**Product: desktop servo robot arm with a two-finger gripper**

**Who needs it and why**
- Schools and evening courses teaching robot programming. Pupils need an arm with five axes that picks up small pieces and sets them down again.

**What it must do**
- Carry 50 g at every reach, fully stretched included.
- Grip wooden and plastic pieces up to 15 mm wide.
- Pick up straight down from the table out to 250 mm from the base's centre.
- Swing through at least 160° in front of the base.
- Work through a 45-minute lesson, holding poses between moves.

**Size and mass**
- The base stands inside a 100 mm circle.
- At most 700 g, as ten arms are carried in one crate.

**What it fits**
- Classroom board: four M4 screws come up through it on a 40 × 60 mm rectangle.
- Classroom supply: 6 V, 12 A (72 W), with an XT30 plug.
- Computer: USB-C, for data.

**Safety and surroundings**
- A stop on the arm cuts power to all motors within 0.1 s, whatever the program does.
- Dry indoor rooms, 10 to 30 °C.

**Service**
- A school technician can change any motor with ordinary hand tools.

**Volume and cost**
- 60 a year.
- Build cost no more than 250 euros, bought parts and labour included.

**Who makes it**
- A small teaching-equipment workshop with desktop printers and a bench lathe.
- There is no money for moulds.
- One technician assembles every arm by hand.

## Design

## What 50 g at full stretch asks

Picking straight down at 250 mm sets the links. I take 164 mm from shoulder to elbow and 130 mm from elbow to wrist. With the tool vertical, its grip point lies 13.9 mm nearer the base than the wrist axis, so the reach is 164 + 130 − 13.9 = 280 mm. From wrist axis to finger tip is 105 mm. With the shoulder 98.5 mm above the table, the arm is almost level at that reach.

The worst load comes with everything stretched level. The grip point is then 164 + 130 + 101 = 395 mm from the shoulder, and the payload alone asks 0.49 N × 0.395 m = 0.19 N m. With the arm's own weight I estimate 0.72 N m, still to be tested.

A hobby servo that holds poses through a lesson should work at no more than a third of its stall torque. That rule sizes every joint.

## Choices that fix the layout

| Question | Taken | Rejected | Why it loses |
|---|---|---|---|
| Keeping the base down | Screws into the board | Ballast | 0.72 N m over a 45 mm rim needs 16 N, or 1.6 kg; the limit is 700 g |
| Shoulder servo | 2.4 N m, double shaft | 1 N m standard servo | A third of 1 N m is 0.33, under half the need |
| Elbow drive | Servo at the elbow | Servo in the turret, with a rod | Saves 0.061 kg × 9.81 × 0.154 m = 0.09 N m, but adds a rod and pivots; 0.72 already fits |
| Turntable support | Its own bearing | Servo horn | The output shaft would take the 0.72 N m tilt |
| Links | Aluminium tube, 1.2 mm wall | Printed box, 2.4 mm wall | Similar mass (34 g against 30 g for 90 mm), one twentieth of the stiffness |
| Plastic pieces | Printed | Moulded | A 3,000 euro mould would add 50 euros to each of the first 60 arms |

## Torque, joint by joint

| Axis | Needed, N m | A third of stall, N m |
|---|---|---|
| Yaw | Acceleration only, on a level table | 0.33 |
| Shoulder | 0.72 (estimate) | 0.80 |
| Elbow | 0.26 (estimate) | 0.80 |
| Wrist pitch | 0.075 (estimate) | 0.10 |
| Wrist roll | 0.49 N × 0.024 m = 0.012 from the payload | 0.10 |
| Gripper | 0.054 for 15 mm work | 0.08 |

The elbow has torque to spare. It uses the shoulder's servo so that both share one bracket and one spare.

## Keeping tilt out of the yaw servo

A double-row bearing, 20 × 32 × 10 mm, sits in the deck and carries weight and tilt. An aluminium spindle and the turntable's hub clamp its inner ring. The spindle slides on the servo's spline, so the servo gives torque only. A 3 mm dowel and four screws join hub to spindle.

## Shoulder and elbow held on both sides

Each large servo has a driven horn on one side and an idler on the other, with outer faces 52 mm apart. The printed turret straddles the shoulder and a bent yoke straddles the elbow. At the shoulder, four screws on a 14 mm circle carry the torque: 0.72 / (4 × 0.007) = 26 N each. They clamp brass sleeves, so the PETG does not have to keep their preload. The idler has 0.5 mm of float and is drawn out to the fork's width.

The tubes are 40 × 20 mm. Bending stress is 720 N mm / 958 mm³ = 0.75 MPa, so stiffness and stock size set the wall. Printed plugs are bedded in epoxy and held by two side screws at each end.

The wrist carries much less, so its plate hangs from one horn.

## A gripper driven by one servo

One finger sits on the servo's spline and drives the other through a toothed sector, with pivots 10.8 mm apart. At 0.08 N m each finger presses 0.04 / 0.029 = 1.4 N at its tip hole. With a friction coefficient of 0.3, parallel fingers hold 2 × 1.4 × 0.3 = 0.8 N against 0.49 N. They are parallel at 12.8 mm. On wider work they splay and begin to push it out.

## Materials and processes for 60 arms

| Pieces | Material | Process and what it asks |
|---|---|---|
| Base shell | PETG | Printed deck down; cone and bearing seat turned |
| Turntable disc, fork turret | PETG | Printed; hub and flank turned |
| Floor plate, bearing retainer, tube plugs | PETG | Printed |
| Pitch servo holder, wrist bracket, gripper holder | PETG | Printed; screw pilots drilled |
| Gripper frame, two fingers | PETG | Printed solid; drive spline broached, idler bore reamed |
| Two servo brackets, elbow yoke | Aluminium 5052-H32, 1.9 mm | Laser cut, two bends, anodised; bend radius 1.9 mm |
| Upper arm and forearm tubes | Aluminium 6063-T6 | Sawn, drilled, anodised |
| Yaw spindle | Aluminium 6061-T6 | Turned, drilled, tapped; spline broached |
| Finger bush | Brass C360 | Turned |
| Controller board | FR4, four layers | Etched and reflowed |

Servos, horns, idlers, bearing, connectors, switch, warning label and fasteners are bought. In dry rooms, no joint needs a seal.

## Power, stop and six leads

Stalled together, the servos draw 2 + 2 × 2.6 + 2 × 1.2 + 1 = 10.6 A, within the 12 A supply. The board is U-shaped and lies round the yaw servo, which keeps the base at 90 mm. A rocker switch acts on the gate of the transistor that feeds all the servos, so stopping needs no software.

Five leads run down to the base, each in one piece. The openings in the webs, 13.9 × 6.5 mm inside the tube plugs' collars, pass a finished lead plug. In the deck the leads swing through an arc slot 7 mm wide. Each joint has a slack loop.

## Building and repairing it

1. Fit inserts, stop switch and warning label, then bearing, spindle and retainer. The spindle centres the yaw servo before its ears are screwed down.
2. Screw turret to turntable, and turntable to spindle.
3. Build gripper, wrist and forearm, then draw their leads through the upper arm while its brackets are empty.
4. Fit the two large servos and the yoke. Lower the arm into cradles in the turret, which hold it while the screws are started.
5. Tie the leads, plug them in with the board outside the shell, then fit board and floor.

Repair runs in reverse. The glued tubes stay together.

## Check against the brief

| Target | Verdict |
|---|---|
| 50 g at every reach | Met on estimated torque, to be tested; the shoulder has 10% in hand |
| Work 15 mm wide | Met by calculation: 0.7 N against 0.49 N; friction to be tested |
| Straight-down reach 250 mm | Met: 280 mm |
| Swing 160° | Met: 180° |
| 45-minute lesson | Every joint stays within a third of stall; heating to be tested |
| Base in a 100 mm circle | Met: 90 mm |
| 700 g | Estimated at 550 g; to be weighed |
| M4 board screws | Met: four threads on 40 × 60 mm |
| 6 V, 12 A, XT30; USB-C data | Met: 10.6 A with all servos stalled |
| Stop within 0.1 s | Estimated at 15 ms; to be tested |
| Dry rooms, 10 to 30 °C | Unsealed joints suit this, and PETG softens only near 80 °C; how warm the servos make their holders is to be measured in a 30 °C room |
| Motor change with hand tools | Met if spare motors come with lead and plug made up, but slow beyond the shoulder: the wrist and gripper leads pass behind both large servos, and the elbow's behind the shoulder servo, so these must come out first |
| 250 euros | Not costed; hobby servos, printing, stock tube and one shared bracket serve it. Parts, outside work and the technician's hours must be priced before release |
| Printers and bench lathe, no moulds | Met for printed and turned pieces; sheet pieces, board and the tubes' anodising must be ordered outside |

Trade-offs and open points:
- There is no brake, so the arm sinks when stopped. This stays open: the buyer must say whether it may sink near pupils' hands; if not, each joint that sinks needs a brake or a balancing spring.
- Position is sensed only inside the servos, and the controller must keep the hand off base and table. That guard is software, still to be written and tested.
- At 20 mm of work width the straight fingers have no grip margin left.
- The arm must not be used unscrewed: at 550 g it is far below the 1.6 kg that would stop it toppling toward a pupil. A yellow label, 30 × 20 mm, therefore warns beside the supply inlet: screw down before plugging in. It only reminds; nothing keeps an unscrewed arm from running. Before release, either the floor plate gets a switch that cuts the servos unless the arm is screwed down, or the buyer agrees to the label alone; I have no answer yet.

design.py (build123d, millimetres) builds the pieces and their assembly, and ends with product, the parts list, where each made piece names the folder of its shop programs. Its other words: bodies: what moves as one, the first standing still; joins: how the copies of a body hold; joints: a tree, each at 0 in the pose drawn; holds_by: the pair that keeps a setting, or hand, or load; couples: gears, screws, belts and cables; cables: drawn only; order: each copy with the way it comes from, and how far; show: about six seconds of the product at work; stands: false if it is held, hung or bolted down; mounted: what a wall, door or bench holds; in_place: wound, tied or threaded where it sits; yearly: how many are made in a year; spec: the ratings, loads, sizes and flows of such a product; drives: what moves each axis; tools: tool points with their payload. Part 1 of 3:

FILE: design.py
"""A five-axis desktop servo arm with a geared two-finger gripper."""

import math
from types import SimpleNamespace

from build123d import *


# ---------------------------------------------------------------- axes and pose
SHOULDER_Z = 98.5
UPPER_ARM = 164  # shoulder to elbow
FOREARM = 130  # elbow to wrist pitch
LEAN = 30  # the upper arm stands back from upright
FOLD = 120  # the forearm is folded from straight
DROOP = 60  # the tool points down from the forearm
OPEN = 44  # each finger stands out from the tool's axis
ARM_X = -0.5  # middle of the upper arm
ROLL_X, ROLL_Y = -5, 10.5  # the roll axis lies to the left of the arm and ahead of the pitch axis

# ---------------------------------------------------------------- screws and inserts
PAN_HEAD = {2: (4, 1.6), 2.5: (5, 2.1), 3: (5.6, 2.4)}  # ISO 7045
SUNK_HEAD_D = {2: 4, 3: 6.72}  # the 2 mm tapping screw, and ISO 10642 M3
WASHER_D, WASHER_BORE, WASHER_T = 7, 3.2, 0.5  # ISO 7089 M3
PITCH = {2: 0.4, 2.5: 0.45, 3: 0.5, 4: 0.7}
CLEAR = {2: 2.4, 2.5: 2.9, 3: 3.4, 4: 4.5}
PILOT = 1.7  # for the 2 mm tapping screws
INSERT_OVER = 1  # an insert's hole is this much wider than its thread
INSERT_L, INSERT_DEPTH = 4, 6
LEAD_IN, SMALL_LEAD_IN = 0.5, 0.3

# ---------------------------------------------------------------- servos, horns and idlers
BIG_SPLINE = SimpleNamespace(d=5.9, teeth=25, screw=3)  # 25T servo spline
SMALL_SPLINE = SimpleNamespace(d=4.8, teeth=21, screw=2)  # 21T micro servo spline
SPLINE_TOOTH, SPLINE_PLAY, SPLINE_THREAD = 0.25, 0.03, 6
YAW_SERVO = SimpleNamespace(length=40.4, width=20, near=10.1, ears=54.5, holes=(49.5, 10), hole=4.4, down=26.7, up=10, collar=(13, 1.6), cover=10, shaft=3.8, spline=BIG_SPLINE, wire=1.3)
WRIST_SERVO = SimpleNamespace(length=22.8, width=12.2, near=6.1, ears=32.3, holes=(27.8, 0), hole=2.2, down=18.5, up=4, collar=(11.8, 6), cover=5.6, shaft=4, spline=SMALL_SPLINE, wire=1)
GRIP_SERVO = SimpleNamespace(length=22.8, width=12.2, near=6.1, ears=32.3, holes=(27.8, 0), hole=2, down=15.9, up=6.8, collar=(11.6, 4), cover=5.6, shaft=3, spline=SMALL_SPLINE, wire=1)
EAR_T, LEAD_UP, FOOT_SEAM, SEAM = 2.4, 3.5, 5, 0.2
WINDOW_PLAY = 0.25  # round a servo's case

JOINT_L, JOINT_W, JOINT_H = 40, 20, 40.5  # double-shaft servo of shoulder and elbow
JOINT_NEAR, JOINT_R = 10, 1.2
JOINT_PLAY = 0.3  # between the servo's cap and its bracket; the two cap screws draw that leg in
BRACKET_INSIDE = JOINT_H + JOINT_PLAY
JOINT_FOOT = ARM_X - BRACKET_INSIDE / 2
JOINT_TOP, CAP_LEG = JOINT_FOOT + JOINT_H, JOINT_FOOT + BRACKET_INSIDE
JOINT_CAP, JOINT_CAP_STEP, JOINT_NOTCH, JOINT_NOTCH_DEPTH = 3, 0.8, 4, 4  # gear cap, and the recesses for its four screws
JOINT_COLLAR_D, JOINT_COLLAR_H = 12, 1.7
STUB_D, STUB_COLLAR_D = 6, 10
GROMMET_L, GROMMET_W, GROMMET_T, GROMMET_X = 5, 6, 3, -13.5
FOOT_SCREWS = [(along, across) for along in (13.3, 27.3) for across in (-7, 7)]  # from the axis, along and across the arm
CAP_SCREWS = [(15, 0), (25.5, 0)]
CASE_THREAD = 7

HORN_D, HORN_T, HORN_HUB_D, HORN_WEB, HORN_PCD = 20, 2, 9, 1.2, 14  # bought tapped; each screw takes the disc's whole thickness
HORN_H, SMALL_HORN_H, IDLER_H = 4.5, 4.9, 2.9
HORN_FACE = 26  # horn and idler, each side of the middle
IDLER_FLOAT = 0.5  # pushed home on its stub, the idler clears fork or yoke by this; its screws draw it out to their width
STUB_END = IDLER_FLOAT - HORN_FACE
STUB_COLLAR_H = JOINT_FOOT - STUB_END - IDLER_H

# ---------------------------------------------------------------- base
BASE_D, BASE_SIDE_H, BASE_H, DECK_D = 90, 38, 53, 80
WALL, DECK_T = 2.4, 3
ROOM_R = BASE_D / 2 - WALL
BEARING_BORE, BEARING_D, BEARING_W = 20, 32, 10  # 3804 double-row ball bearing: it takes the arm's weight and its tilting moment
INNER_RING_D, OUTER_RING_BORE = 23.8, 24.2
SEAT_GRIP, JOURNAL_GRIP = 0.09, 0.01  # pressed into the deck; k5 on the spindle
RETAINER_D, RETAINER_T, RETAINER_PLAY, RETAINER_PCD, RETAINER_PILOT = 43, 1.6, 0.2, 37.2, 8  # shuts the outer ring in, flush with the deck
RETAINER_SCREWS = [(RETAINER_PCD / 2 * math.cos(math.radians(angle)), RETAINER_PCD / 2 * math.sin(math.radians(angle))) for angle in (90, 210, 330)]
BEARING_TOP = BASE_H - RETAINER_T
BEARING_Z = BEARING_TOP - BEARING_W
HOUSING_D, HOUSING_TOP_D, LIP_D, LIP_T = 39, 46, 29, 2
LIP_Z = BEARING_Z - LIP_T
RIB_T, RIB_ANGLES = 2.4, (210, 240, 270, 300, 330)
SWEEP_W, SWEEP_ANGLE = 7, 210  # arc slot in which the leads swing; it passes their plugs
SWEEP_R = (HOUSING_TOP_D + SWEEP_W) / 2
YAW_EARS_Z, YAW_SEAT_W, YAW_POCKET = 28.6, 19, 0.8
TIE_X, TIE_Y, TIE_Z, BUNDLE_D = 10, 25, 27, 7.2  # the leads are tied to a lug before their plugs
TIE_W, TIE_T, TIE_HEAD, TIE_BAR, TIE_PLAY, TIE_LUG_W = 2.5, 1, 4.2, 2.4, 0.5, 6.5
PORT_W, PORT_H, PORT_Z = 13, 4, 8.2  # takes a USB-C receptacle, 8.94 x 3.26
PORT_WALL, PORT_BAY_W, PORT_BAY_H = 1.2, 15, 11
INLET_X, INLET_W, INLET_H, INLET_L, INLET_PLAY = -41.8, 9.9, 5.2, 9, 0.8  # XT30 supply inlet in the left flank
INLET_WALL, INLET_DEPTH, INLET_PITCH, INLET_PIN_D, INLET_PINS_AT, INLET_HOLE = 0.6, 6, 5, 1.6, 13.1, 1.9
SWITCH_X, SWITCH_Z, SWITCH_PANEL, SWITCH_PLAY, SWITCH_CUT_PLAY = -41, 27, 1.5, 1, 0.2  # stop switch, sunk in the left flank over the inlet
SWITCH_L, SWITCH_W, SWITCH_RIM, SWITCH_CUT_L, SWITCH_CUT_W, SWITCH_DEPTH = 15, 10.5, 1.5, 13.5, 8.5, 10.5  # 15 x 10.5 snap-in rocker switch
SWITCH_PANEL_MIN, SWITCH_PANEL_MAX, SWITCH_TILT = 0.8, 2, 11
SWITCH_TABS, SWITCH_TAB_W, SWITCH_TAB_L = [(0, 0), (5, 0)], 2.8, 6
LABEL_L, LABEL_H, LABEL_T, LABEL_Z, LABEL_ANGLE = 30, 20, 0.2, 4, 211  # warning on the left flank, just ahead of inlet and switch
FLOOR_T, FLOOR_PLAY, FLOOR_PAD_H, BOSS_D = 2, 0.2, 4, 8.5
FLOOR_SCREWS = [(x, y) for y in (-23, 23) for x in (-30.5, 30.5)]
ANCHOR_X, ANCHOR_Y, ANCHOR_D, ANCHOR_H, ANCHOR_L = 40, 60, 10, 8, 6  # four M4 threads for the table
ANCHORS = [(x * ANCHOR_X / 2, y * ANCHOR_Y / 2) for y in (-1, 1) for x in (-1, 1)]

BOARD_T, BOARD_Z, BOARD_R, BOARD_CORNER = 1.6, 5, 41.5, 1
BOARD_FRONT, BOARD_WING_BACK, BOARD_NECK_X, BOARD_NECK_Y, BOARD_SLOPE_X = -17, 17.5, 14, 26, 24
BOARD_BAY_X, BOARD_BAY_Y, BOARD_TAB_X, BOARD_TAB_Y = 11.2, 15.5, 6, 43.3
BOARD_SCREWS, BOARD_HOLE, BOARD_BOSS_D = [(-35.8, 11.8), (37.3, 0), (-10, 36.5), (10, 36.5)], 2.7, 6.5
USB_MOUTH_Y, USB_W, USB_H, USB_L, USB_SHELL = 44.6, 8.94, 3.26, 7.35, 0.3  # USB Type-C receptacle
USB_TONGUE_W, USB_TONGUE_T, USB_DEPTH = 6.7, 0.7, 6.2
SOCKETS, STOP_SOCKET = [(x, y) for y in (7.2, -10.8) for x in (16, 23, 30)], (-28.4, 12.2)  # JST XH, middle of the pins
XH_PITCH, XH_ENDS, XH_W, XH_H, XH_WALL, XH_FLOOR, XH_OFF = 2.5, 4.9, 5.75, 7, 0.8, 2, -0.5  # JST B3B-XH-A and B2B-XH-A
XH_MATED, XH_KEY, XH_WIRE_HOLE, XH_GRIP = 9.8, 1, 1.9, 0.05  # JST XHP-3 and XHP-2, held by friction

# ---------------------------------------------------------------- turntable and turret
DISC_D, DISC_Z, DISC_T, HUB_D = 80, 55.5, 6, 20
LAND_D, LAND_T = 52, 0.3
HUB_SHOULDER_D, HUB_SINK_D, HUB_SINK = 22.4, 5.6, 1.6
HUB_PILOT, HUB_PLAY = 1.5, 0.03  # the hub's end is centred in the bearing's bore
HUB_NIP = 0.1  # it stands clear of the spindle, so that its screws clamp the inner ring between shoulder and flange
HUB_END = BEARING_TOP - HUB_PILOT
FLANGE_D, FLANGE_T, SPINDLE_THREAD = 23, 0.8, 7  # the spindle is free to slide on the servo's spline, which carries torque only
SPINDLE_Z = BEARING_Z - FLANGE_T
SPINDLE_L = HUB_END - HUB_NIP - SPINDLE_Z
DOWEL_D, DOWEL_L, DOWEL_GRIP, DOWEL_PLAY = 3, 12, 0.02, 0.02  # ISO 2338; it drives the hub
DOWEL_AT = (0, -HORN_PCD / 2)
LEAD_SLOT_L = 18
TURRET_Z = DISC_Z + DISC_T
TURRET_BAND, TURRET_H, TURRET_TOP_D = 10, 47, 65.5
TURRET_WAIST_Z, TURRET_WAIST_D = 29, 75.4  # a point of the flank's arc
FORK_W, FORK_DEPTH, FORK_R = 2 * HORN_FACE, 23.5, 5
FORK_BACK_R, WELL_W, WELL_FRONT, WELL_R = 30, 44, -20, 3  # the shoulder servo's corners and grommet swing through the well
HOLLOW_R, HOLLOW_SIDE_H, HOLLOW_H = 36, 5, 21.5  # room for the leads' slack
CHEEK_GRIP, CHEEK_BORE, CHEEK_CENTRE = 4, 5.4, 6  # recessed screws in the cheeks
SLEEVE_D, SLEEVE_BORE = 4, 2.8  # they clamp brass sleeves to horn and idler, so that no plastic keeps their preload
CRADLE_T, CRADLE_FRONT, CRADLE_BACK, CRADLE_PLAY = 1.5, -3, 13, 0.1  # horn and idler rest here while their screws are started
TURRET_SCREWS = [(-22, -24), (22, -24), (-30, 11), (30, 11)]  # fits one way only

# ---------------------------------------------------------------- brackets, tubes and plugs
SHEET_T, BEND_R = 1.9, 1.9  # stock sheet and its least radius
STRAP_W = 20
BRACKET_WEB, BRACKET_TIP, BRACKET_CORNER = 37, 10, 3  # from the axis
YOKE_WEB = 33  # fully folded, the web stays 7 off the elbow servo's face and clear of the leads on it
WEB_BORE, WEB_PCD, YOKE_BORE = 8, 14, 6
WINDOW_L, WINDOW_W, WINDOW_Y, WINDOW_R = 16, 8.6, 3.2, 2  # behind the web's bore; it passes a lead's plug beside the other leads
WEB_FRONT = WEB_PCD / 2 * math.sin(math.radians(45))  # both front holes take a screw
WEB_BACK_X, WEB_BACK_Y = 11.5, 5.2
WEB_SCREWS = [(WEB_BACK_X, WEB_BACK_Y), (-WEB_BACK_X, WEB_BACK_Y), (-WEB_FRONT, -WEB_FRONT), (WEB_FRONT, -WEB_FRONT)]
TUBE_W, TUBE_H, TUBE_WALL, TUBE_R = 40, 20, 1.2, 0.4
UPPER_TUBE = UPPER_ARM - 2 * BRACKET_WEB
FORE_TUBE = 74
TUBE_SCREW_AT = 5  # from each end
PLUG_PLAY = 0.15  # filled with epoxy, so that the plug bears on the tube over its whole length
PLUG_W, PLUG_H = TUBE_W - 2 * (TUBE_WALL + PLUG_PLAY), TUBE_H - 2 * (TUBE_WALL + PLUG_PLAY)
PLUG_L, PLUG_FLOOR, PLUG_GAP, PLUG_R = 20, 8, 22, 0.6
COLLAR_PLAY, COLLAR_WALL = 0.15, 0.9  # locates the plug in the web's window and keeps the leads off its edge

# ---------------------------------------------------------------- wrist
NOSE_BACK = FOREARM - YOKE_WEB - FORE_TUBE  # pitch axis to the tube's end
NOSE_FRONT, NOSE_R, NOSE_FACE = 14, 5, -2.3
PITCH_EARS_X = -13.8
NOSE_BORE_X, NOSE_BORE_H, NOSE_BORE_CORNER = 2.2, 13, 1.5  # passes a lead's plug beside the other leads
NOSE_STOP_L = 2  # two lugs behind the wrist plate stop on the tube's end
SMALL_HORN_UP = WRIST_SERVO.up + WRIST_SERVO.collar[1] + WRIST_SERVO.shaft + HORN_WEB  # horn's face above the ears
PLATE_X, PLATE_T, PLATE_R = PITCH_EARS_X + SMALL_HORN_UP, 5, 12
ROLL_EARS, SEAT_T, SEAT_FRONT, SEAT_R, SEAT_BLEND = 43.5, 10, 23.5, 2, 8
ROLL_FACE = ROLL_EARS + SMALL_HORN_UP
EYE_Y, EYE_W, EYE_L, EYE_BORE, EYE_SLIT = -14.6, 7.6, 4, 4, 1.4  # the gripper's lead is slipped in sideways
EYE_X = PLATE_X + PLATE_T - EYE_W / 2

# ---------------------------------------------------------------- gripper, from the middle of the roll horn's face
GRIP_W = 27
HOLDER_T, HOLDER_L, HOLDER_FRONT, HOLDER_WALL, HOLDER_EDGE_R = 5.5, 19.7, 12.5, 4, 1
LUG_X, LUG_Y, LUG_D, LUG_END, LUG_BORE, LUG_SINK = 16, -3.3, 8, 13, 4.8, 2.5
CUP_D, CUP_PLAY, CUP_FROM, EAR_BOSS_D = 12, 0.2, 16.5, 5.4
RAIL_W = 3  # two rails shut the servo in against the frame's sole
FRAME_Z = HOLDER_T  # lugs and walls seat on the holder, so that the lug screws load neither sole nor servo
CRUSH_R, CRUSH, CRUSH_FROM, CRUSH_YS = 0.8, 0.04, 2, (-12.3, 1.8)  # four crush ribs set the servo, and so the gears' centres
FRAME_WALL, FRAME_FLOOR, FRAME_PLAY = 1.8, 3, 0.2
FRAME_FRONT = HOLDER_FRONT - HOLDER_WALL - FRAME_PLAY
SOLE_FRONT, SOLE_R, SOLE_HOLE_D, SOLE_HOLE_X, SOLE_HOLE_Y = -1.3, 3, 4.6, 10.3, -4.4
SOLE_HOLE_DEPTH = 1.8
GRIP_EARS_Y = FRAME_FRONT - GRIP_SERVO.down
FRAME_BACK = GRIP_EARS_Y - GRIP_SERVO.up - GRIP_SERVO.collar[1] - FRAME_PLAY
PIVOT_Z = HOLDER_L - GRIP_SERVO.width / 2
MODULE, TEETH, PRESSURE_ANGLE, BACKLASH, ROOT_R = 0.9, 12, 25, 0.18, 0.3
ADDENDUM, DEDENDUM = 0.9, 1.15  # in modules: stub teeth, whose tips are a bead wide
SECTOR_TEETH, TOOTH_PHASE = 5, 7.5  # the idler's first tooth stands this far inward of the tool's axis
PIVOT_X = MODULE * TEETH / 2
PAD_W, PAD_L, PAD_T, PAD_R, PAD_X, PAD_INSERT_L = 10, 10, 3.1, 2, -6, 3  # carries the idler's pivot
LEAD_NOTCH_W = 2
FINGER_T, FINGER_W, NECK_W, FINGER_Y = 8, 8, 6, -20.4
FINGER_OFFSET, FINGER_FIRST, FINGER_PITCH, FINGER_HOLES, FINGER_HOLE_D = 5, 13, 8, 3, 5.8
GEAR_T, GEAR_ROOM_R, FINGER_HUB_D, FINGER_HUB_UP = 6.5, 8, 8, 1.6
FINGER_BACK = FINGER_Y - FINGER_T
SPLINE_END_Y = GRIP_EARS_Y - GRIP_SERVO.up - GRIP_SERVO.collar[1] - GRIP_SERVO.shaft
IDLER_BORE, BUSH_D, BUSH_L, BUSH_BORE = 5, 4.92, 6.9, 2.6
BUSH_FLANGE_D, BUSH_FLANGE_T, BUSH_EDGE = 7.5, 0.6, 0.3
CLOSING = 61  # degrees from open; the tips meet at 56.5, and the rest takes up the play and squeezes thin work

X, Y, Z = Vector(1, 0, 0), Vector(0, 1, 0), Vector(0, 0, 1)
ON_FLOOR = (Align.CENTER, Align.CENTER, Align.MIN)
HANGING = (Align.CENTER, Align.CENTER, Align.MAX)
UPSIDE_DOWN = (180, 0, 0)


def circle_of(pcd, start=0):
    """Four points on a pitch circle."""
    return [(pcd / 2 * math.cos(math.radians(start + 90 * k)), pcd / 2 * math.sin(math.radians(start + 90 * k))) for k in range(4)]


def ear_holes(servo):
    """A servo's ear holes, round its output axis; the long end lies toward -x."""
    middle, (along, across) = servo.near - servo.length / 2, servo.holes
    return [(middle + x * along / 2, y) for x in (-1, 1) for y in sorted({-across / 2, across / 2})]


def span(x, y):
    """The rectangle between two limits on each axis."""
    return Face(Wire.make_polygon([(min(x), min(y)), (max(x), min(y)), (max(x), max(y)), (min(x), max(y))]))


def slab(x, y, z):
    """The box between two limits on each axis."""
    return Solid.make_box(max(x) - min(x), max(y) - min(y), max(z) - min(z), Plane((min(x), min(y), min(z))))


def spline_points(spline, play=0):
    """Tips and roots of a servo spline."""
    radii = (spline.d / 2 + play, spline.d / 2 - SPLINE_TOOTH + play)
    return [(radii[k % 2] * math.cos(k * math.pi / spline.teeth), radii[k % 2] * math.sin(k * math.pi / spline.teeth)) for k in range(2 * spline.teeth)]


def insert_hole(thread):
    """The hole for a heat-set insert, down from its lead-in at z = 0."""
    r = (thread + INSERT_OVER) / 2
    with BuildPart() as hole:
        Cylinder(r, INSERT_DEPTH, align=HANGING)
        Cone(r, r + SMALL_LEAD_IN, SMALL_LEAD_IN, align=HANGING)
    return hole.part


def webbed_bosses(points, d):
    """Round bosses, each with a web that runs outward into the wall."""
    with BuildSketch() as bosses:
        for point in points:
            with Locations(point):
                Circle(d / 2)
                Rectangle(BASE_D / 8, d, rotation=math.degrees(math.atan2(point[1], point[0])), align=(Align.MIN, Align.CENTER))
    return bosses.sketch


def funnel(width, length):
    """The lead-in of a rectangular pocket whose mouth lies at z = 0."""
    with BuildPart() as mouth:
        with BuildSketch():
            Rectangle(width + 2 * LEAD_IN, length + 2 * LEAD_IN)
        with BuildSketch(Plane.XY.offset(-LEAD_IN)):
            Rectangle(width, length)
        loft(ruled=True)
    return mouth.part


def lead_window(inset=0):
    """The bore in a web, and the window that opens behind it."""
    with BuildSketch() as window:
        Circle(WEB_BORE / 2 - inset)
        with Locations((0, WINDOW_Y)):
            RectangleRounded(WINDOW_L - 2 * inset, WINDOW_W - 2 * inset, WINDOW_R - inset)
    return window.sketch


YAW_EAR_SCREWS = [(-y, x) for x, y in ear_holes(YAW_SERVO)]


# ================================================================ base
def make_base_shell():
    ears_top = YAW_EARS_Z + EAR_T
    cone_in = WALL * math.hypot(1, (BASE_D - DECK_D) / 2 / (BASE_H - BASE_SIDE_H))
    room_top_r = DECK_D / 2 + (BASE_D - DECK_D) / 2 * DECK_T / (BASE_H - BASE_SIDE_H) - cone_in
    outside = [(0, 0), (BASE_D / 2, 0), (BASE_D / 2, BASE_SIDE_H), (DECK_D / 2, BASE_H), (0, BASE_H)]
    near = YAW_SERVO.near + 2 * WINDOW_PLAY
    far = YAW_SERVO.near - YAW_SERVO.length - 2 * WINDOW_PLAY
    with BuildPart() as shell:
        with BuildSketch(Plane.XZ):
            Polygon(*outside, align=None)
            Polygon((0, 0), (ROOM_R, 0), (ROOM_R, BASE_SIDE_H), (room_top_r, BASE_H - DECK_T), (0, BASE_H - DECK_T), align=None, mode=Mode.SUBTRACT)
        revolve(axis=Axis.Z)
        # bearing housing and its ribs
        with BuildSketch(Plane.XY.offset(LIP_Z)):
            for angle in RIB_ANGLES:
                Rectangle(BASE_D / 2, RIB_T, rotation=angle, align=(Align.MIN, Align.CENTER))
        extrude(amount=BASE_H - LIP_Z)
        with Locations((0, 0, LIP_Z)):
            Cone(HOUSING_D / 2, HOUSING_TOP_D / 2 - SMALL_LEAD_IN, BASE_H - DECK_T - LIP_Z, align=ON_FLOOR)
        # seats for the yaw servo's ears
        with BuildSketch(Plane.XY.offset(ears_top)):
            Circle(HOUSING_D / 2 - SMALL_LEAD_IN)
            add(span((-YAW_SEAT_W / 2, YAW_SEAT_W / 2), (near, HOUSING_D)), mode=Mode.INTERSECT)
            add(span((-YAW_SEAT_W / 2, YAW_SEAT_W / 2), (-BASE_D / 2, far)))
        extrude(amount=BASE_H - ears_top)
        # bosses for floor and board, webbed to the wall
        for points, d, z in ((FLOOR_SCREWS, BOSS_D, FLOOR_PAD_H), (BOARD_SCREWS, BOARD_BOSS_D, BOARD_Z + BOARD_T)):
            extrude(Plane.XY.offset(z) * webbed_bosses(points, d), amount=BASE_H - z, dir=(0, 0, 1))
        # lug for the cable tie, on a board boss
        bar_y = TIE_Y + BUNDLE_D / 2
        with BuildSketch(Plane.XY.offset(TIE_Z)):
            add(span((TIE_X - TIE_LUG_W / 2, TIE_X + TIE_LUG_W / 2), (bar_y, BOARD_SCREWS[-1][1])))
            with Locations((TIE_X, bar_y + TIE_BAR)):
                Rectangle(TIE_W + TIE_PLAY, TIE_T + TIE_PLAY, align=(Align.CENTER, Align.MIN), mode=Mode.SUBTRACT)
        extrude(amount=BUNDLE_D / 2, both=True)
        # boss behind the stop switch, sloped toward the deck
        bay_l, bay_w = SWITCH_L + 2 * SWITCH_PLAY, SWITCH_W + 2 * SWITCH_PLAY
        inner, low, high = SWITCH_X + SWITCH_PANEL, SWITCH_Z - bay_l / 2 - SWITCH_PANEL, SWITCH_Z + bay_l / 2 + SWITCH_PANEL
        with BuildSketch(Plane.XZ):
            Polygon((-BASE_D / 2, low), (inner, low), (inner, high), (-BASE_D / 2, high + inner + BASE_D / 2), align=None)
        extrude(amount=bay_w / 2 + SWITCH_PANEL, both=True)
        with BuildSketch(Plane.XZ):
            Polygon(*outside, align=None)
        revolve(axis=Axis.Z, mode=Mode.INTERSECT)
        # the retainer's recess, the bearing seat with its lead-in and lip, and the slope above the rear seat
        seat, recess = (BEARING_D - SEAT_GRIP) / 2, RETAINER_D / 2 + RETAINER_PLAY
        with BuildSketch(Plane.XZ):
            Polygon((0, BASE_H), (0, LIP_Z - LIP_D / 2 + near), (near, LIP_Z - LIP_D / 2 + near), (LIP_D / 2, LIP_Z), (LIP_D / 2, BEARING_Z), (seat, BEARING_Z),
                    (seat, BEARING_TOP - LEAD_IN), (seat + LEAD_IN, BEARING_TOP), (recess, BEARING_TOP), (recess, BASE_H), align=None)
        revolve(axis=Axis.Z, mode=Mode.SUBTRACT)
        with Locations(*[(*point, BEARING_TOP) for point in RETAINER_SCREWS]):
            Hole(PILOT / 2, RETAINER_PILOT)
        with BuildSketch(Plane.XY.offset(BASE_H)):
            SlotArc(CenterArc((0, 0), SWEEP_R, 90 - SWEEP_ANGLE / 2, SWEEP_ANGLE, mode=Mode.PRIVATE), SWEEP_W)
        extrude(amount=-DECK_T, mode=Mode.SUBTRACT)
        # the port, and the bay behind it for the board's tab
        add(slab((-PORT_W / 2, PORT_W / 2), (ROOM_R - WALL, BASE_D / 2), (PORT_Z - PORT_H / 2, PORT_Z + PORT_H / 2)), mode=Mode.SUBTRACT)
        with BuildSketch():
            Circle(BASE_D / 2 - PORT_WALL)
            add(span((-PORT_BAY_W / 2, PORT_BAY_W / 2), (ROOM_R - 1, BASE_D)), mode=Mode.INTERSECT)
        extrude(amount=PORT_BAY_H, mode=Mode.SUBTRACT)
        # the way in for the supply plug; bay and cut-out for the stop switch
        flank = Plane((-BASE_D / 2, 0, 0), x_dir=Z, z_dir=X)
        with BuildSketch(flank):
            with Locations((BOARD_Z + BOARD_T + INLET_H / 2, 0)):
                RectangleRounded(INLET_H + 2 * INLET_PLAY, INLET_W + 2 * INLET_PLAY, INLET_PLAY)
        extrude(amount=2 * WALL, mode=Mode.SUBTRACT)
        with BuildSketch(flank):
            with Locations((SWITCH_Z, 0)):
                RectangleRounded(bay_l, bay_w, SWITCH_PLAY)
        extrude(amount=BASE_D / 2 + SWITCH_X, mode=Mode.SUBTRACT)
        with Locations((SWITCH_X, 0, SWITCH_Z)):
            Box(2 * SWITCH_PANEL, SWITCH_CUT_W, SWITCH_CUT_L + SWITCH_CUT_PLAY, mode=Mode.SUBTRACT)
        # holes for heat-set inserts
        for points, thread, z in ((FLOOR_SCREWS, 3, FLOOR_PAD_H), (BOARD_SCREWS, 2.5, BOARD_Z + BOARD_T), (YAW_EAR_SCREWS, 3, ears_top)):
            with Locations(*[Location((*point, z), UPSIDE_DOWN) for point in points]):
                add(insert_hole(thread), mode=Mode.SUBTRACT)
    return shell.part


def make_bearing_retainer():
    with BuildPart() as retainer:
        with BuildSketch():
            Circle(RETAINER_D / 2)
            Circle(LIP_D / 2, mode=Mode.SUBTRACT)
        extrude(amount=RETAINER_T)
        chamfer(retainer.edges().group_by(Axis.Z)[0].sort_by(SortBy.RADIUS)[-1], SMALL_LEAD_IN)
        with Locations(*[(*point, RETAINER_T) for point in RETAINER_SCREWS]):
            CounterSinkHole(CLEAR[2] / 2, SUNK_HEAD_D[2] / 2, RETAINER_T, 90)
    return retainer.part


def make_floor_plate():
    with BuildPart() as floor:
        with BuildSketch():
            Circle(ROOM_R - FLOOR_PLAY)
        extrude(amount=FLOOR_T)
        chamfer(floor.edges().group_by(Axis.Z)[-1], LEAD_IN)
        with Locations((0, YAW_SERVO.near - YAW_SERVO.length / 2, FLOOR_T)):  # room under the yaw servo
            Box(YAW_SERVO.width + 2 * YAW_POCKET, YAW_SERVO.length + 2 * YAW_POCKET, YAW_POCKET, align=HANGING, mode=Mode.SUBTRACT)
        with Locations(*FLOOR_SCREWS):
            Cylinder(BOSS_D / 2 - LEAD_IN, FLOOR_PAD_H, align=ON_FLOOR)
        with Locations(*ANCHORS):
            Cylinder(ANCHOR_D / 2, ANCHOR_H, align=ON_FLOOR)
        with Locations(*[(*point, ANCHOR_H) for point in ANCHORS]):
            CounterBoreHole(CLEAR[4] / 2, (4 + INSERT_OVER) / 2, ANCHOR_L + 1, ANCHOR_H)
        with Locations(*[Location((*point, 0), UPSIDE_DOWN) for point in FLOOR_SCREWS]):
            CounterSinkHole(CLEAR[3] / 2, SUNK_HEAD_D[3] / 2, FLOOR_PAD_H, 90)
    return floor.part


def make_board():
    with BuildPart() as board:
        with BuildSketch() as outline:
            Circle(BOARD_R)
            half = [(BOARD_R + 1, BOARD_FRONT), (BOARD_R + 1, BOARD_WING_BACK), (BOARD_SLOPE_X, BOARD_WING_BACK), (BOARD_NECK_X, BOARD_NECK_Y), (BOARD_NECK_X, BOARD_TAB_Y)]
            Polygon(*half, *[(-x, y) for x, y in reversed(half)], align=None, mode=Mode.INTERSECT)
            add(span((-BOARD_TAB_X, BOARD_TAB_X), (BOARD_NECK_Y, BOARD_TAB_Y)))
            add(span((-BOARD_BAY_X, BOARD_BAY_X), (-BOARD_R, BOARD_BAY_Y)), mode=Mode.SUBTRACT)
            fillet(outline.vertices(), BOARD_CORNER)
            with Locations(*BOARD_SCREWS):
                Circle(BOARD_HOLE / 2, mode=Mode.SUBTRACT)
            with Locations(*[(INLET_X + INLET_PINS_AT, side * INLET_PITCH / 2) for side in (1, -1)]):
                Circle(INLET_HOLE / 2, mode=Mode.SUBTRACT)
        extrude(amount=BOARD_T)
    return board.part


# ================================================================ turntable and turret
def make_yaw_spindle():
    """The flange's underside lies on z = 0."""
    journal = (BEARING_BORE + JOURNAL_GRIP) / 2
    with BuildPart() as spindle:
        with BuildSketch(Plane.XZ):
            Polygon((0, 0), (FLANGE_D / 2, 0), (FLANGE_D / 2, FLANGE_T), (journal, FLANGE_T), (journal, SPINDLE_L - LEAD_IN), (journal - LEAD_IN, SPINDLE_L), (0, SPINDLE_L), align=None)
        revolve(axis=Axis.Z)
        with BuildSketch():  # 25T servo spline
            Polygon(*spline_points(BIG_SPLINE, SPLINE_PLAY), align=None)
        extrude(amount=SPINDLE_L, mode=Mode.SUBTRACT)
        Cone(BIG_SPLINE.d / 2 + SMALL_LEAD_IN, BIG_SPLINE.d / 2 - SMALL_LEAD_IN, 2 * SMALL_LEAD_IN, align=ON_FLOOR, mode=Mode.SUBTRACT)
        with Locations(*[(*point, SPINDLE_L) for point in circle_of(HORN_PCD, 45)]):
            CounterBoreHole((2.5 - PITCH[2.5]) / 2, 2.5 / 2, SPINDLE_THREAD, SPINDLE_L)
        with Locations((*DOWEL_AT, SPINDLE_L)):
            Hole((DOWEL_D - DOWEL_GRIP) / 2, SPINDLE_L)
    return spindle.part


def make_turntable():
    """Its origin lies on the table, under the yaw axis."""
    pilot, flare_z = (BEARING_BORE - HUB_PLAY) / 2, BASE_H - (HUB_SHOULDER_D - HUB_D) / 2
    with BuildPart() as disc:
        with BuildSketch(Plane.XZ):
            Polygon((0, TURRET_Z), (0, HUB_END), (pilot - SMALL_LEAD_IN, HUB_END), (pilot, HUB_END + SMALL_LEAD_IN), (pilot, BEARING_TOP),
                    (HUB_SHOULDER_D / 2, BEARING_TOP), (HUB_SHOULDER_D / 2, flare_z), (HUB_D / 2, BASE_H), (HUB_D / 2, DISC_Z - LAND_T),
                    (LAND_D / 2, DISC_Z - LAND_T), (LAND_D / 2, DISC_Z), (DISC_D / 2, DISC_Z), (DISC_D / 2, TURRET_Z), align=None)
        revolve(axis=Axis.Z)
        with BuildSketch(Plane.XY.offset(TURRET_Z)):
            with Locations((0, SWEEP_R)):
                SlotOverall(LEAD_SLOT_L, SWEEP_W)
        extrude(amount=HUB_END - TURRET_Z, mode=Mode.SUBTRACT)
        with Locations(*[(*point, TURRET_Z) for point in circle_of(HORN_PCD, 45)]):
            CounterBoreHole(CLEAR[2.5] / 2, HUB_SINK_D / 2, HUB_SINK, TURRET_Z - HUB_END)
        with Locations(Location((*DOWEL_AT, HUB_END), UPSIDE_DOWN)):
            CounterSinkHole((DOWEL_D + DOWEL_PLAY) / 2, DOWEL_D / 2 + SMALL_LEAD_IN, TURRET_Z - HUB_END, 90)
        with Locations(*[Location((*point, DISC_Z), UPSIDE_DOWN) for point in TURRET_SCREWS]):
            CounterSinkHole(CLEAR[3] / 2, SUNK_HEAD_D[3] / 2, DISC_T, 90)
    return disc.part


def make_turret():
    axis_z, floor_z = SHOULDER_Z - TURRET_Z, TURRET_H - FORK_DEPTH
    with BuildPart() as room:  # open to the front, hollowed round at the back
        with BuildSketch(Plane.XZ) as fork:
            add(span((-FORK_W / 2, FORK_W / 2), (floor_z, TURRET_H)))
            fillet(fork.vertices().group_by(Axis.Y)[0], FORK_R)
        extrude(amount=DISC_D / 2, both=True)
        with BuildSketch() as well:
            add(span((-WELL_W / 2, WELL_W / 2), (WELL_FRONT, DISC_D / 2)))
            fillet(well.vertices().group_by(Axis.Y)[0], WELL_R)
        extrude(amount=TURRET_H)
        with BuildSketch():
            Circle(FORK_BACK_R)
            add(span((-DISC_D / 2, DISC_D / 2), (-DISC_D / 2, 0)))
        extrude(amount=TURRET_H, mode=Mode.INTERSECT)
    with BuildPart() as hollow:  # under a 45 degree roof, with a boss left for each screw
        with BuildSketch(Plane.XZ):
            Polygon((0, 0), (HOLLOW_R, 0), (HOLLOW_R, HOLLOW_SIDE_H), (HOLLOW_R - HOLLOW_H + HOLLOW_SIDE_H, HOLLOW_H), (0, HOLLOW_H), align=None)
        revolve(axis=Axis.Z)
        extrude(webbed_bosses(TURRET_SCREWS, BOSS_D), amount=HOLLOW_H, dir=(0, 0, 1), mode=Mode.SUBTRACT)
    with BuildPart() as turret:
        with BuildSketch(Plane.XZ):
            with BuildLine():
                Polyline((TURRET_TOP_D / 2, TURRET_H), (0, TURRET_H), (0, 0), (DISC_D / 2, 0), (DISC_D / 2, TURRET_BAND))
                ThreePointArc((DISC_D / 2, TURRET_BAND), (TURRET_WAIST_D / 2, TURRET_WAIST_Z), (TURRET_TOP_D / 2, TURRET_H))
            make_face()
        revolve(axis=Axis.Z)
        add(room.part, mode=Mode.SUBTRACT)
        # the fork's rim is broken, as a lead-in for the horns and to blunt the cheeks' fronts
        flank = turret.faces().filter_by(lambda face: face.geom_type not in (GeomType.PLANE, GeomType.CYLINDER))[0]
        rim = [edge for edge in flank.edges() if edge.center().Y < 0 and floor_z - LEAD_IN < edge.center().Z < TURRET_H - LEAD_IN]
        rim += [edge for edge in turret.edges().group_by(Axis.Z)[-1] if edge not in flank.edges()]
        chamfer(rim, LEAD_IN)
        add(hollow.part, mode=Mode.SUBTRACT)
        for side in (1, -1):
            with BuildSketch(Plane.YZ.offset(side * HORN_FACE)) as cradle:
                add(span((CRADLE_FRONT, CRADLE_BACK), (floor_z, axis_z)))
                with Locations((0, axis_z)):
                    Circle(HORN_D / 2 + CRADLE_PLAY, mode=Mode.SUBTRACT)
                chamfer(cradle.vertices().group_by(Axis.Y)[-1].sort_by(Axis.X)[0], LEAD_IN)
            extrude(amount=CRADLE_T, dir=-side * X)
            with Locations(Plane((side * DISC_D / 2, 0, axis_z), z_dir=(side, 0, 0))):
                Hole(CHEEK_CENTRE / 2, DISC_D / 2 - HORN_FACE)
                with Locations(*circle_of(HORN_PCD, 45)):
                    CounterBoreHole(SLEEVE_D / 2, CHEEK_BORE / 2, DISC_D / 2 - HORN_FACE - CHEEK_GRIP, DISC_D / 2 - HORN_FACE)
        with Locations(*[Location((*point, 0), UPSIDE_DOWN) for point in TURRET_SCREWS]):
            add(insert_hole(3), mode=Mode.SUBTRACT)
    return turret.part


# ================================================================ links: x along the joint's axis, z along the link
def channel(left, right, tip, web):
    """The section of a bent strap whose inner faces lie at x = left and right, in the XZ plane."""
    with BuildSketch() as outer:
        add(span((left - SHEET_T, right + SHEET_T), (tip, web)))
        fillet(outer.vertices().group_by(Axis.Y)[-1], BEND_R + SHEET_T)
    with BuildSketch() as inner:
        add(span((left, right), (tip, web - SHEET_T)))
        fillet(inner.vertices().group_by(Axis.Y)[-1], BEND_R)
    return Plane.XZ * (outer.sketch - inner.sketch)


def web_holes():
    """The leads' window and the four screw holes of a strap's web."""
    with BuildSketch() as holes:
        add(lead_window())
        with Locations(*WEB_SCREWS):
            Circle(CLEAR[2.5] / 2)
    return holes.sketch


def make_servo_bracket():
    with BuildPart() as bracket:
        extrude(channel(JOINT_FOOT, CAP_LEG, BRACKET_TIP, BRACKET_WEB), amount=STRAP_W / 2, both=True)
        tips = bracket.edges().filter_by(Axis.X).group_by(Axis.Z)[0]
        fillet(tips.group_by(Axis.X)[0], BRACKET_CORNER)
        with BuildSketch(Plane.YZ.offset(CAP_LEG)):  # round end and screw holes of the cap's leg
            add(span((-STRAP_W / 2, STRAP_W / 2), (BRACKET_TIP, BRACKET_TIP + STRAP_W / 2)))
            with Locations((0, BRACKET_TIP + STRAP_W / 2)):
                Circle(STRAP_W / 2, mode=Mode.SUBTRACT)
            with Locations(*[(across, along) for along, across in CAP_SCREWS]):
                Circle(CLEAR[3] / 2)
        extrude(amount=SHEET_T, dir=(1, 0, 0), mode=Mode.SUBTRACT)
        with BuildSketch(Plane.YZ.offset(JOINT_FOOT)):
            with Locations(*[(across, along) for along, across in FOOT_SCREWS]):
                Circle(CLEAR[2] / 2)
        extrude(amount=-SHEET_T, mode=Mode.SUBTRACT)
        extrude(Pos(ARM_X, 0, BRACKET_WEB) * web_holes(), amount=SHEET_T, dir=-Z, mode=Mode.SUBTRACT)
    return bracket.part


def make_elbow_yoke():
    with BuildPart() as yoke:
        extrude(channel(-HORN_FACE, HORN_FACE, -STRAP_W / 2, YOKE_WEB), amount=STRAP_W / 2, both=True)
        with BuildSketch(Plane.YZ):
            Circle(STRAP_W / 2)
            add(span((-STRAP_W / 2, STRAP_W / 2), (0, YOKE_WEB)))
            Circle(YOKE_BORE / 2, mode=Mode.SUBTRACT)
            with Locations(*circle_of(HORN_PCD)):
                Circle(CLEAR[2.5] / 2, mode=Mode.SUBTRACT)
        extrude(amount=HORN_FACE + SHEET_T, both=True, mode=Mode.INTERSECT)
        extrude(Pos(0, 0, YOKE_WEB) * web_holes(), amount=SHEET_T, dir=-Z, mode=Mode.SUBTRACT)
    return yoke.part


def tube(length):
    with BuildPart() as link:
        with BuildSketch():
            RectangleRounded(TUBE_W, TUBE_H, TUBE_R)
            RectangleRounded(TUBE_W - 2 * TUBE_WALL, TUBE_H - 2 * TUBE_WALL, TUBE_R, mode=Mode.SUBTRACT)
        extrude(amount=length)
        with BuildSketch(Plane.YZ):
            with Locations((0, TUBE_SCREW_AT), (0, length - TUBE_SCREW_AT)):
                Circle(CLEAR[3] / 2)
        extrude(amount=TUBE_W / 2, both=True, mode=Mode.SUBTRACT)
    return link.part


def make_upper_tube():
    return tube(UPPER_TUBE)


def make_forearm_tube():
    return tube(FORE_TUBE)


def spigot():
    """What goes into a tube's end, from z = 0: a lead-in, and an insert's hole on either side."""
    with BuildPart() as body:
        with BuildSketch():
            RectangleRounded(PLUG_W, PLUG_H, PLUG_R)
        extrude(amount=PLUG_L)
        chamfer(body.edges().group_by(Axis.Z)[-1], LEAD_IN)
        with Locations(*[Plane((side * PLUG_W / 2, 0, TUBE_SCREW_AT), z_dir=(side, 0, 0)) for side in (1, -1)]):
            add(insert_hole(3), mode=Mode.SUBTRACT)
    return body.part


def make_tube_plug():
    with BuildPart() as plug:
        add(spigot())
        add(slab((-PLUG_GAP / 2, PLUG_GAP / 2), (-TUBE_H, TUBE_H), (PLUG_FLOOR, PLUG_L)), mode=Mode.SUBTRACT)
        extrude(lead_window(COLLAR_PLAY), amount=SHEET_T, dir=-Z)
        chamfer(plug.edges().group_by(Axis.Z)[0], SMALL_LEAD_IN)
        extrude(lead_window(COLLAR_PLAY + COLLAR_WALL), amount=PLUG_FLOOR, both=True, mode=Mode.SUBTRACT)
        with Locations(*[Location((*point, 0), UPSIDE_DOWN) for point in WEB_SCREWS]):
            add(insert_hole(2.5), mode=Mode.SUBTRACT)
    return plug.part


# ================================================================ wrist
def make_pitch_holder():
    """Its origin lies on the pitch axis. The servo goes in from the left, spline first, so that its lead stays outside."""
    servo, seat_x = WRIST_SERVO, PITCH_EARS_X + EAR_T
    middle = servo.near - servo.length / 2
    with BuildPart() as holder:
        with BuildSketch(Plane.YZ.offset(-PLUG_W / 2)) as nose:
            add(span((-PLUG_H / 2, PLUG_H / 2), (-NOSE_BACK, NOSE_FRONT)))
            fillet(nose.vertices().group_by(Axis.Y)[-1], NOSE_R)
        extrude(amount=NOSE_FACE + PLUG_W / 2)
        with Locations(Location((0, 0, -NOSE_BACK), UPSIDE_DOWN)):
            add(spigot())
        for side in (1, -1):
            add(slab((PLATE_X, PLATE_X + PLATE_T), (side * NOSE_BORE_H / 2, side * TUBE_H / 2), (-NOSE_BACK, NOSE_STOP_L - NOSE_BACK)))
        with BuildSketch(Plane.YZ.offset(seat_x)):  # pocket for the ears
            with Locations((0, middle)):
                Rectangle(servo.width + 2 * WINDOW_PLAY, servo.ears + 2 * WINDOW_PLAY)
        extrude(amount=-PLUG_W / 2 - seat_x, mode=Mode.SUBTRACT)
        with BuildSketch(Plane.YZ.offset(seat_x)):  # window for the case's top, pilots for the ear screws
            with Locations((0, middle)):
                Rectangle(servo.width + 2 * WINDOW_PLAY, servo.length + 2 * WINDOW_PLAY)
            with Locations(*[(across, along) for along, across in ear_holes(servo)]):
                Circle(PILOT / 2)
        extrude(amount=NOSE_FACE - seat_x, mode=Mode.SUBTRACT)
        with Locations(Plane((-PLUG_W / 2, 0, middle), x_dir=Y, z_dir=-X)):
            add(funnel(servo.width + 2 * WINDOW_PLAY, servo.ears + 2 * WINDOW_PLAY), mode=Mode.SUBTRACT)
        with BuildSketch(Plane.XY.offset(-NOSE_BACK)) as passage:
            with Locations((NOSE_BORE_X, 0)):
                Rectangle(WEB_BORE, NOSE_BORE_H)
            chamfer(passage.vertices(), NOSE_BORE_CORNER)
        extrude(amount=-PLUG_L, mode=Mode.SUBTRACT)
    return holder.part


def make_wrist_bracket():
    """Its origin lies on the pitch axis; z runs along the tool and y to its front."""
    servo, seat_z = WRIST_SERVO, ROLL_EARS - SEAT_T
    left = ROLL_X - servo.width / 2
    with BuildPart() as bracket:
        with BuildSketch(Plane.YZ.offset(PLATE_X)) as plate:
            Circle(PLATE_R)
            add(span((-PLATE_R, PLATE_R), (0, ROLL_EARS)))
            add(span((-PLATE_R, SEAT_FRONT), (seat_z, ROLL_EARS)))
            fillet(plate.vertices().sort_by_distance((PLATE_R, seat_z, 0))[0], SEAT_BLEND)
            fillet(plate.vertices().group_by(Axis.X)[-1], SEAT_R)
            with Locations((0, 0), *circle_of(HORN_PCD)):
                Circle(CLEAR[2] / 2, mode=Mode.SUBTRACT)
        extrude(amount=PLATE_T, dir=(1, 0, 0))
        with BuildSketch(Plane.YZ.offset(left)) as arms:  # two arms under the roll servo's ears
            add(span((-PLATE_R, SEAT_FRONT), (seat_z, ROLL_EARS)))
            fillet(arms.vertices().group_by(Axis.X)[-1], SEAT_R)
            with Locations((ROLL_Y + servo.near - servo.length / 2, seat_z + SEAT_T / 2)):
                Rectangle(servo.length + 2 * WINDOW_PLAY, SEAT_T, mode=Mode.SUBTRACT)
            chamfer(arms.vertices().group_by(Axis.Y)[-1].sort_by(Axis.X)[1:3], LEAD_IN)
        extrude(amount=PLATE_X - left, dir=(1, 0, 0))
        with BuildSketch(Plane.XY.offset(seat_z)):
            with Locations((EYE_X, EYE_Y)):
                Rectangle(EYE_W, EYE_W)
                Circle(EYE_BORE / 2, mode=Mode.SUBTRACT)
                Rectangle(EYE_SLIT, EYE_W, align=(Align.CENTER, Align.MAX), mode=Mode.SUBTRACT)
        extrude(amount=EYE_L)
        with Locations(*[(ROLL_X, ROLL_Y + along, ROLL_EARS) for along, _ in ear_holes(servo)]):
            Hole(PILOT / 2, SEAT_T)
    return bracket.part


# ================================================================ gripper
def make_gripper_holder():
    back, wall_y = LUG_Y - CUP_D / 2, HOLDER_FRONT - HOLDER_WALL
    with BuildPart() as holder:
        with BuildSketch(Plane.YZ) as section:
            Polygon((back, 0), (HOLDER_FRONT, 0), (HOLDER_FRONT, HOLDER_L), (wall_y, HOLDER_L), (wall_y, HOLDER_T), (back, HOLDER_T), align=None)
            chamfer(section.vertices().sort_by_distance((HOLDER_FRONT, 0, 0))[0], HOLDER_EDGE_R)
        extrude(amount=GRIP_W / 2, both=True)
        fillet(holder.faces().sort_by(Axis.Z)[-1].edges().filter_by(Axis.Y), HOLDER_EDGE_R)
        with BuildSketch():  # an ear on either side
            with Locations((0, LUG_Y)):
                SlotCenterToCenter(2 * LUG_X, CUP_D)
                Rectangle(2 * LUG_X + CUP_D, CUP_D, align=(Align.CENTER, Align.MIN), mode=Mode.SUBTRACT)
                SlotCenterToCenter(2 * LUG_X, EAR_BOSS_D)
        extrude(amount=HOLDER_T)
        with BuildSketch():  # cups that locate the frame's lugs
            with Locations((-LUG_X, LUG_Y), (LUG_X, LUG_Y)):
                Circle(CUP_D / 2)
                Circle(LUG_D / 2 + CUP_PLAY, mode=Mode.SUBTRACT)
            add(span((-GRIP_W, GRIP_W), (LUG_Y, HOLDER_FRONT)), mode=Mode.SUBTRACT)
            add(span((-CUP_FROM, CUP_FROM), (back, LUG_Y)), mode=Mode.SUBTRACT)
        extrude(amount=LUG_END)
        rail = GRIP_W / 2 - FRAME_WALL - FRAME_PLAY
        for side in (1, -1):
            add(slab((side * rail, side * (rail - RAIL_W)), (back, wall_y), (HOLDER_T, HOLDER_L - GRIP_SERVO.width - FRAME_PLAY)))
        with Locations((0, 0, HOLDER_T)):
            with Locations((0, 0), *circle_of(HORN_PCD, 45)):
                Cylinder(CLEAR[2] / 2, HOLDER_T, align=HANGING, mode=Mode.SUBTRACT)
            with Locations((-LUG_X, LUG_Y), (LUG_X, LUG_Y)):
                Cylinder(PILOT / 2, HOLDER_T, align=HANGING, mode=Mode.SUBTRACT)
    return holder.part

def make_gripper_frame():
    servo, inside, half = GRIP_SERVO, GRIP_W / 2 - FRAME_WALL, GRIP_W / 2
    case_top = GRIP_EARS_Y - servo.up - FRAME_PLAY
    cover_x = PIVOT_X - servo.collar[0] / 2 - servo.cover * 0.65 - FRAME_PLAY
    lead_y = FRAME_FRONT - LEAD_UP
    with BuildPart() as frame:
        with BuildSketch(Plane.XY.offset(HOLDER_L)) as sole:
            add(span((-half, half), (FRAME_BACK, SOLE_FRONT)))
            fillet(sole.vertices().group_by(Axis.Y)[-1], SOLE_R)
        extrude(amount=FRAME_FLOOR, dir=(0, 0, 1))
        with Locations(*[(side * SOLE_HOLE_X, SOLE_HOLE_Y, HOLDER_L + FRAME_FLOOR) for side in (1, -1)]):
            Cylinder(SOLE_HOLE_D / 2, SOLE_HOLE_DEPTH, align=HANGING, mode=Mode.SUBTRACT)
        with BuildSketch(Plane.XY.offset(FRAME_Z)):  # lugs
            with Locations((0, LUG_Y)):
                SlotCenterToCenter(2 * LUG_X, LUG_D)
            add(span((-inside, inside), (FRAME_BACK, FRAME_FRONT)), mode=Mode.SUBTRACT)
        extrude(amount=LUG_END - FRAME_Z, dir=(0, 0, 1))
        with BuildSketch(Plane.XY.offset(FRAME_Z)):  # walls round the servo, slotted for its ears
            add(span((-half, half), (FRAME_BACK, FRAME_FRONT)))
            add(span((-inside, inside), (case_top, FRAME_FRONT)), mode=Mode.SUBTRACT)
            add(span((cover_x, inside), (FRAME_BACK, case_top)), mode=Mode.SUBTRACT)
            add(span((-half, half), (GRIP_EARS_Y - EAR_T - FRAME_PLAY, GRIP_EARS_Y + FRAME_PLAY)), mode=Mode.SUBTRACT)
        extrude(amount=HOLDER_L - FRAME_Z, dir=(0, 0, 1))
        with Locations(Location((0, (case_top + FRAME_FRONT) / 2, FRAME_Z), UPSIDE_DOWN)):
            add(funnel(2 * inside, FRAME_FRONT - case_top), mode=Mode.SUBTRACT)
        ends = (PIVOT_X + servo.near + CRUSH_R - CRUSH, PIVOT_X + servo.near - servo.length - CRUSH_R + CRUSH)
        with Locations(*[(x, y, FRAME_Z + CRUSH_FROM) for x in ends for y in CRUSH_YS]):  # crush ribs, pointed toward the mouth
            Cylinder(CRUSH_R, HOLDER_L - FRAME_Z - CRUSH_FROM, align=ON_FLOOR)
            Cone(CRUSH_R / 4, CRUSH_R, CRUSH_FROM - LEAD_IN, align=HANGING)
        add(slab((inside, half), (lead_y - LEAD_NOTCH_W / 2, lead_y + LEAD_NOTCH_W / 2), (FRAME_Z, PIVOT_Z + LEAD_NOTCH_W)), mode=Mode.SUBTRACT)
        with BuildSketch(Plane.XZ.offset(-FRAME_BACK)):
            with Locations((PAD_X, PIVOT_Z)):
                RectangleRounded(PAD_W, PAD_L, PAD_R)
            with Locations((-PIVOT_X, PIVOT_Z)):
                Circle((2.5 + INSERT_OVER) / 2, mode=Mode.SUBTRACT)
        extrude(amount=PAD_T)
        with Locations((-LUG_X, LUG_Y, LUG_END), (LUG_X, LUG_Y, LUG_END)):
            Cylinder(LUG_BORE / 2, LUG_SINK, align=HANGING, mode=Mode.SUBTRACT)
            Cylinder(CLEAR[2] / 2, LUG_END - FRAME_Z, align=HANGING, mode=Mode.SUBTRACT)
    return frame.part


def gear_outline(first_tooth):
    """A root circle with a sector of involute teeth; their flanks are parallel under the base circle."""
    pitch_r, alpha = MODULE * TEETH / 2, math.radians(PRESSURE_ANGLE)
    base_r, tip_r, root_r = pitch_r * math.cos(alpha), pitch_r + ADDENDUM * MODULE, pitch_r - DEDENDUM * MODULE

    def flank(r, side):
        roll = math.acos(base_r / max(r, base_r))
        half = (math.pi * MODULE - BACKLASH) / (4 * pitch_r) + math.tan(alpha) - alpha - math.tan(roll) + roll
        return r * math.cos(half), side * r * math.sin(half)

    with BuildSketch() as tooth:
        with BuildLine():
            Polyline(flank(base_r, -1), (0, flank(base_r, -1)[1]), (0, flank(base_r, 1)[1]), flank(base_r, 1))
            for side in (-1, 1):
                ThreePointArc(*[flank(r, side) for r in (base_r, pitch_r + MODULE / 4, tip_r)])
            Line(flank(tip_r, -1), flank(tip_r, 1))
        make_face()
    with BuildSketch() as gear:
        Circle(root_r)
        with PolarLocations(0, SECTOR_TEETH, first_tooth, SECTOR_TEETH * 360 / TEETH):
            add(tooth.sketch)
        fillet([v for v in gear.vertices() if math.isclose(math.hypot(v.X, v.Y), root_r, abs_tol=0.01) and 0 < (math.degrees(math.atan2(v.Y, v.X)) - first_tooth + 180 / TEETH) % 360 < SECTOR_TEETH * 360 / TEETH], ROOT_R)
    return gear.sketch


def finger(side, first_tooth):
    """A toothed root, a neck and a beam along y; the rear face lies on z = 0. side: 1 if the beam is offset toward +x."""
    holes = [Vector(side * FINGER_OFFSET, FINGER_FIRST + k * FINGER_PITCH) for k in range(FINGER_HOLES)]
    outward = Vector(side * FINGER_FIRST, -FINGER_OFFSET).normalized() * (FINGER_W - NECK_W) / 2
    with BuildPart() as body:
        with BuildSketch():
            SlotCenterPoint(holes[0] / 2 + outward, holes[0] + outward, NECK_W)
        extrude(amount=FINGER_T)
        with Locations((0, 0, GEAR_T)):
            Cylinder(GEAR_ROOM_R, FINGER_T, align=ON_FLOOR, mode=Mode.SUBTRACT)
        with BuildSketch():
            SlotCenterPoint(holes[1], holes[-1], FINGER_W)
        extrude(amount=FINGER_T)
        extrude(gear_outline(first_tooth), amount=GEAR_T, dir=(0, 0, 1))
        with Locations(*holes):
            Cylinder(FINGER_HOLE_D / 2, FINGER_T, align=ON_FLOOR, mode=Mode.SUBTRACT)
    return body.part


def make_drive_finger():
    top, socket_z = FINGER_T + FINGER_HUB_UP, SPLINE_END_Y - FINGER_BACK
    with BuildPart() as drive:
        add(finger(-1, 90 - OPEN - TOOTH_PHASE - (SECTOR_TEETH - 0.5) * 360 / TEETH))
        Cylinder(FINGER_HUB_D / 2, top, align=ON_FLOOR)
        with BuildSketch(Plane.XY.offset(socket_z)):  # 21T micro servo spline
            Polygon(*spline_points(SMALL_SPLINE, SPLINE_PLAY), align=None)
        extrude(amount=top - socket_z, mode=Mode.SUBTRACT)
        with Locations((0, 0, top)):
            Cone(SMALL_SPLINE.d / 2 - SMALL_LEAD_IN, SMALL_SPLINE.d / 2 + SMALL_LEAD_IN, 2 * SMALL_LEAD_IN, align=HANGING, mode=Mode.SUBTRACT)
        Cylinder(CLEAR[2] / 2, top, align=ON_FLOOR, mode=Mode.SUBTRACT)
    return drive.part


def make_idler_finger():
    with BuildPart() as idler:
        add(finger(1, 90 + OPEN + TOOTH_PHASE))
        Cylinder(IDLER_BORE / 2, GEAR_T, align=ON_FLOOR, mode=Mode.SUBTRACT)
    return idler.part


def make_finger_bush():
    """The flange's outer face lies on z = 0."""
    end = BUSH_FLANGE_T + BUSH_L
    with BuildPart() as bush:
        with BuildSketch(Plane.XZ):
            Polygon((BUSH_BORE / 2, 0), (BUSH_FLANGE_D / 2, 0), (BUSH_FLANGE_D / 2, BUSH_FLANGE_T), (BUSH_D / 2, BUSH_FLANGE_T), (BUSH_D / 2, end - BUSH_EDGE), (BUSH_D / 2 - BUSH_EDGE, end), (BUSH_BORE / 2, end), align=None)
        revolve(axis=Axis.Z)
    return bush.part


# ================================================================ bought parts
def make_servo_case(servo):
    """The ears' underside lies on z = 0 and the output on the z axis; the lead leaves at +x."""
    middle, (collar_d, collar_h) = servo.near - servo.length / 2, servo.collar
    with BuildPart() as case:
        with BuildSketch(Plane.XY.offset(-servo.down)):
            with Locations((middle, 0)):
                RectangleRounded(servo.length, servo.width, servo.width / 20)
        extrude(amount=servo.down + servo.up)
        with BuildSketch(Plane.XY.offset(FOOT_SEAM - servo.down)):
            with Locations((middle, 0)):
                Rectangle(servo.length, servo.width)
                RectangleRounded(servo.length - 2 * SEAM, servo.width - 2 * SEAM, servo.width / 20, mode=Mode.SUBTRACT)
        extrude(amount=SEAM, mode=Mode.SUBTRACT)
        with BuildSketch():
            with Locations((middle, 0)):
                RectangleRounded(servo.ears, servo.width, servo.width / 20)
            for x, y in ear_holes(servo):
                with Locations((x, y)):
                    Circle(servo.hole / 2, mode=Mode.SUBTRACT)
                    Rectangle(servo.hole * 2, servo.hole / 2, align=(Align.MIN if x > 0 else Align.MAX, Align.CENTER), mode=Mode.SUBTRACT)
        extrude(amount=EAR_T)
        with BuildSketch(Plane.XY.offset(servo.up)):
            Circle(collar_d / 2)
            with Locations((-collar_d / 2 - servo.cover * 0.15, 0)):
                Circle(servo.cover / 2)
        extrude(amount=collar_h)
        with Locations((0, 0, servo.up + collar_h)):
            Hole(servo.spline.d / 2 + 0.1, SPLINE_THREAD)
        with Locations((servo.near, 0, LEAD_UP - servo.down)):
            Box(2, 3 * servo.wire + 0.6, servo.wire + 0.3, mode=Mode.SUBTRACT)
    return case.part


def output_shaft(spline, collar_z, end_z):
    with BuildPart() as shaft:
        with Locations((0, 0, collar_z)):
            Cylinder(spline.d / 2, SPLINE_THREAD, align=HANGING)
        with BuildSketch(Plane.XY.offset(collar_z)):
            Polygon(*spline_points(spline), align=None)
        extrude(amount=end_z - collar_z)
        with Locations((0, 0, end_z)):
            Hole(spline.screw / 2, SPLINE_THREAD)
    return shaft.part


def shaft_end(servo):
    return servo.up + servo.collar[1] + servo.shaft


def make_servo_output(servo):
    return output_shaft(servo.spline, servo.up + servo.collar[1], shaft_end(servo))
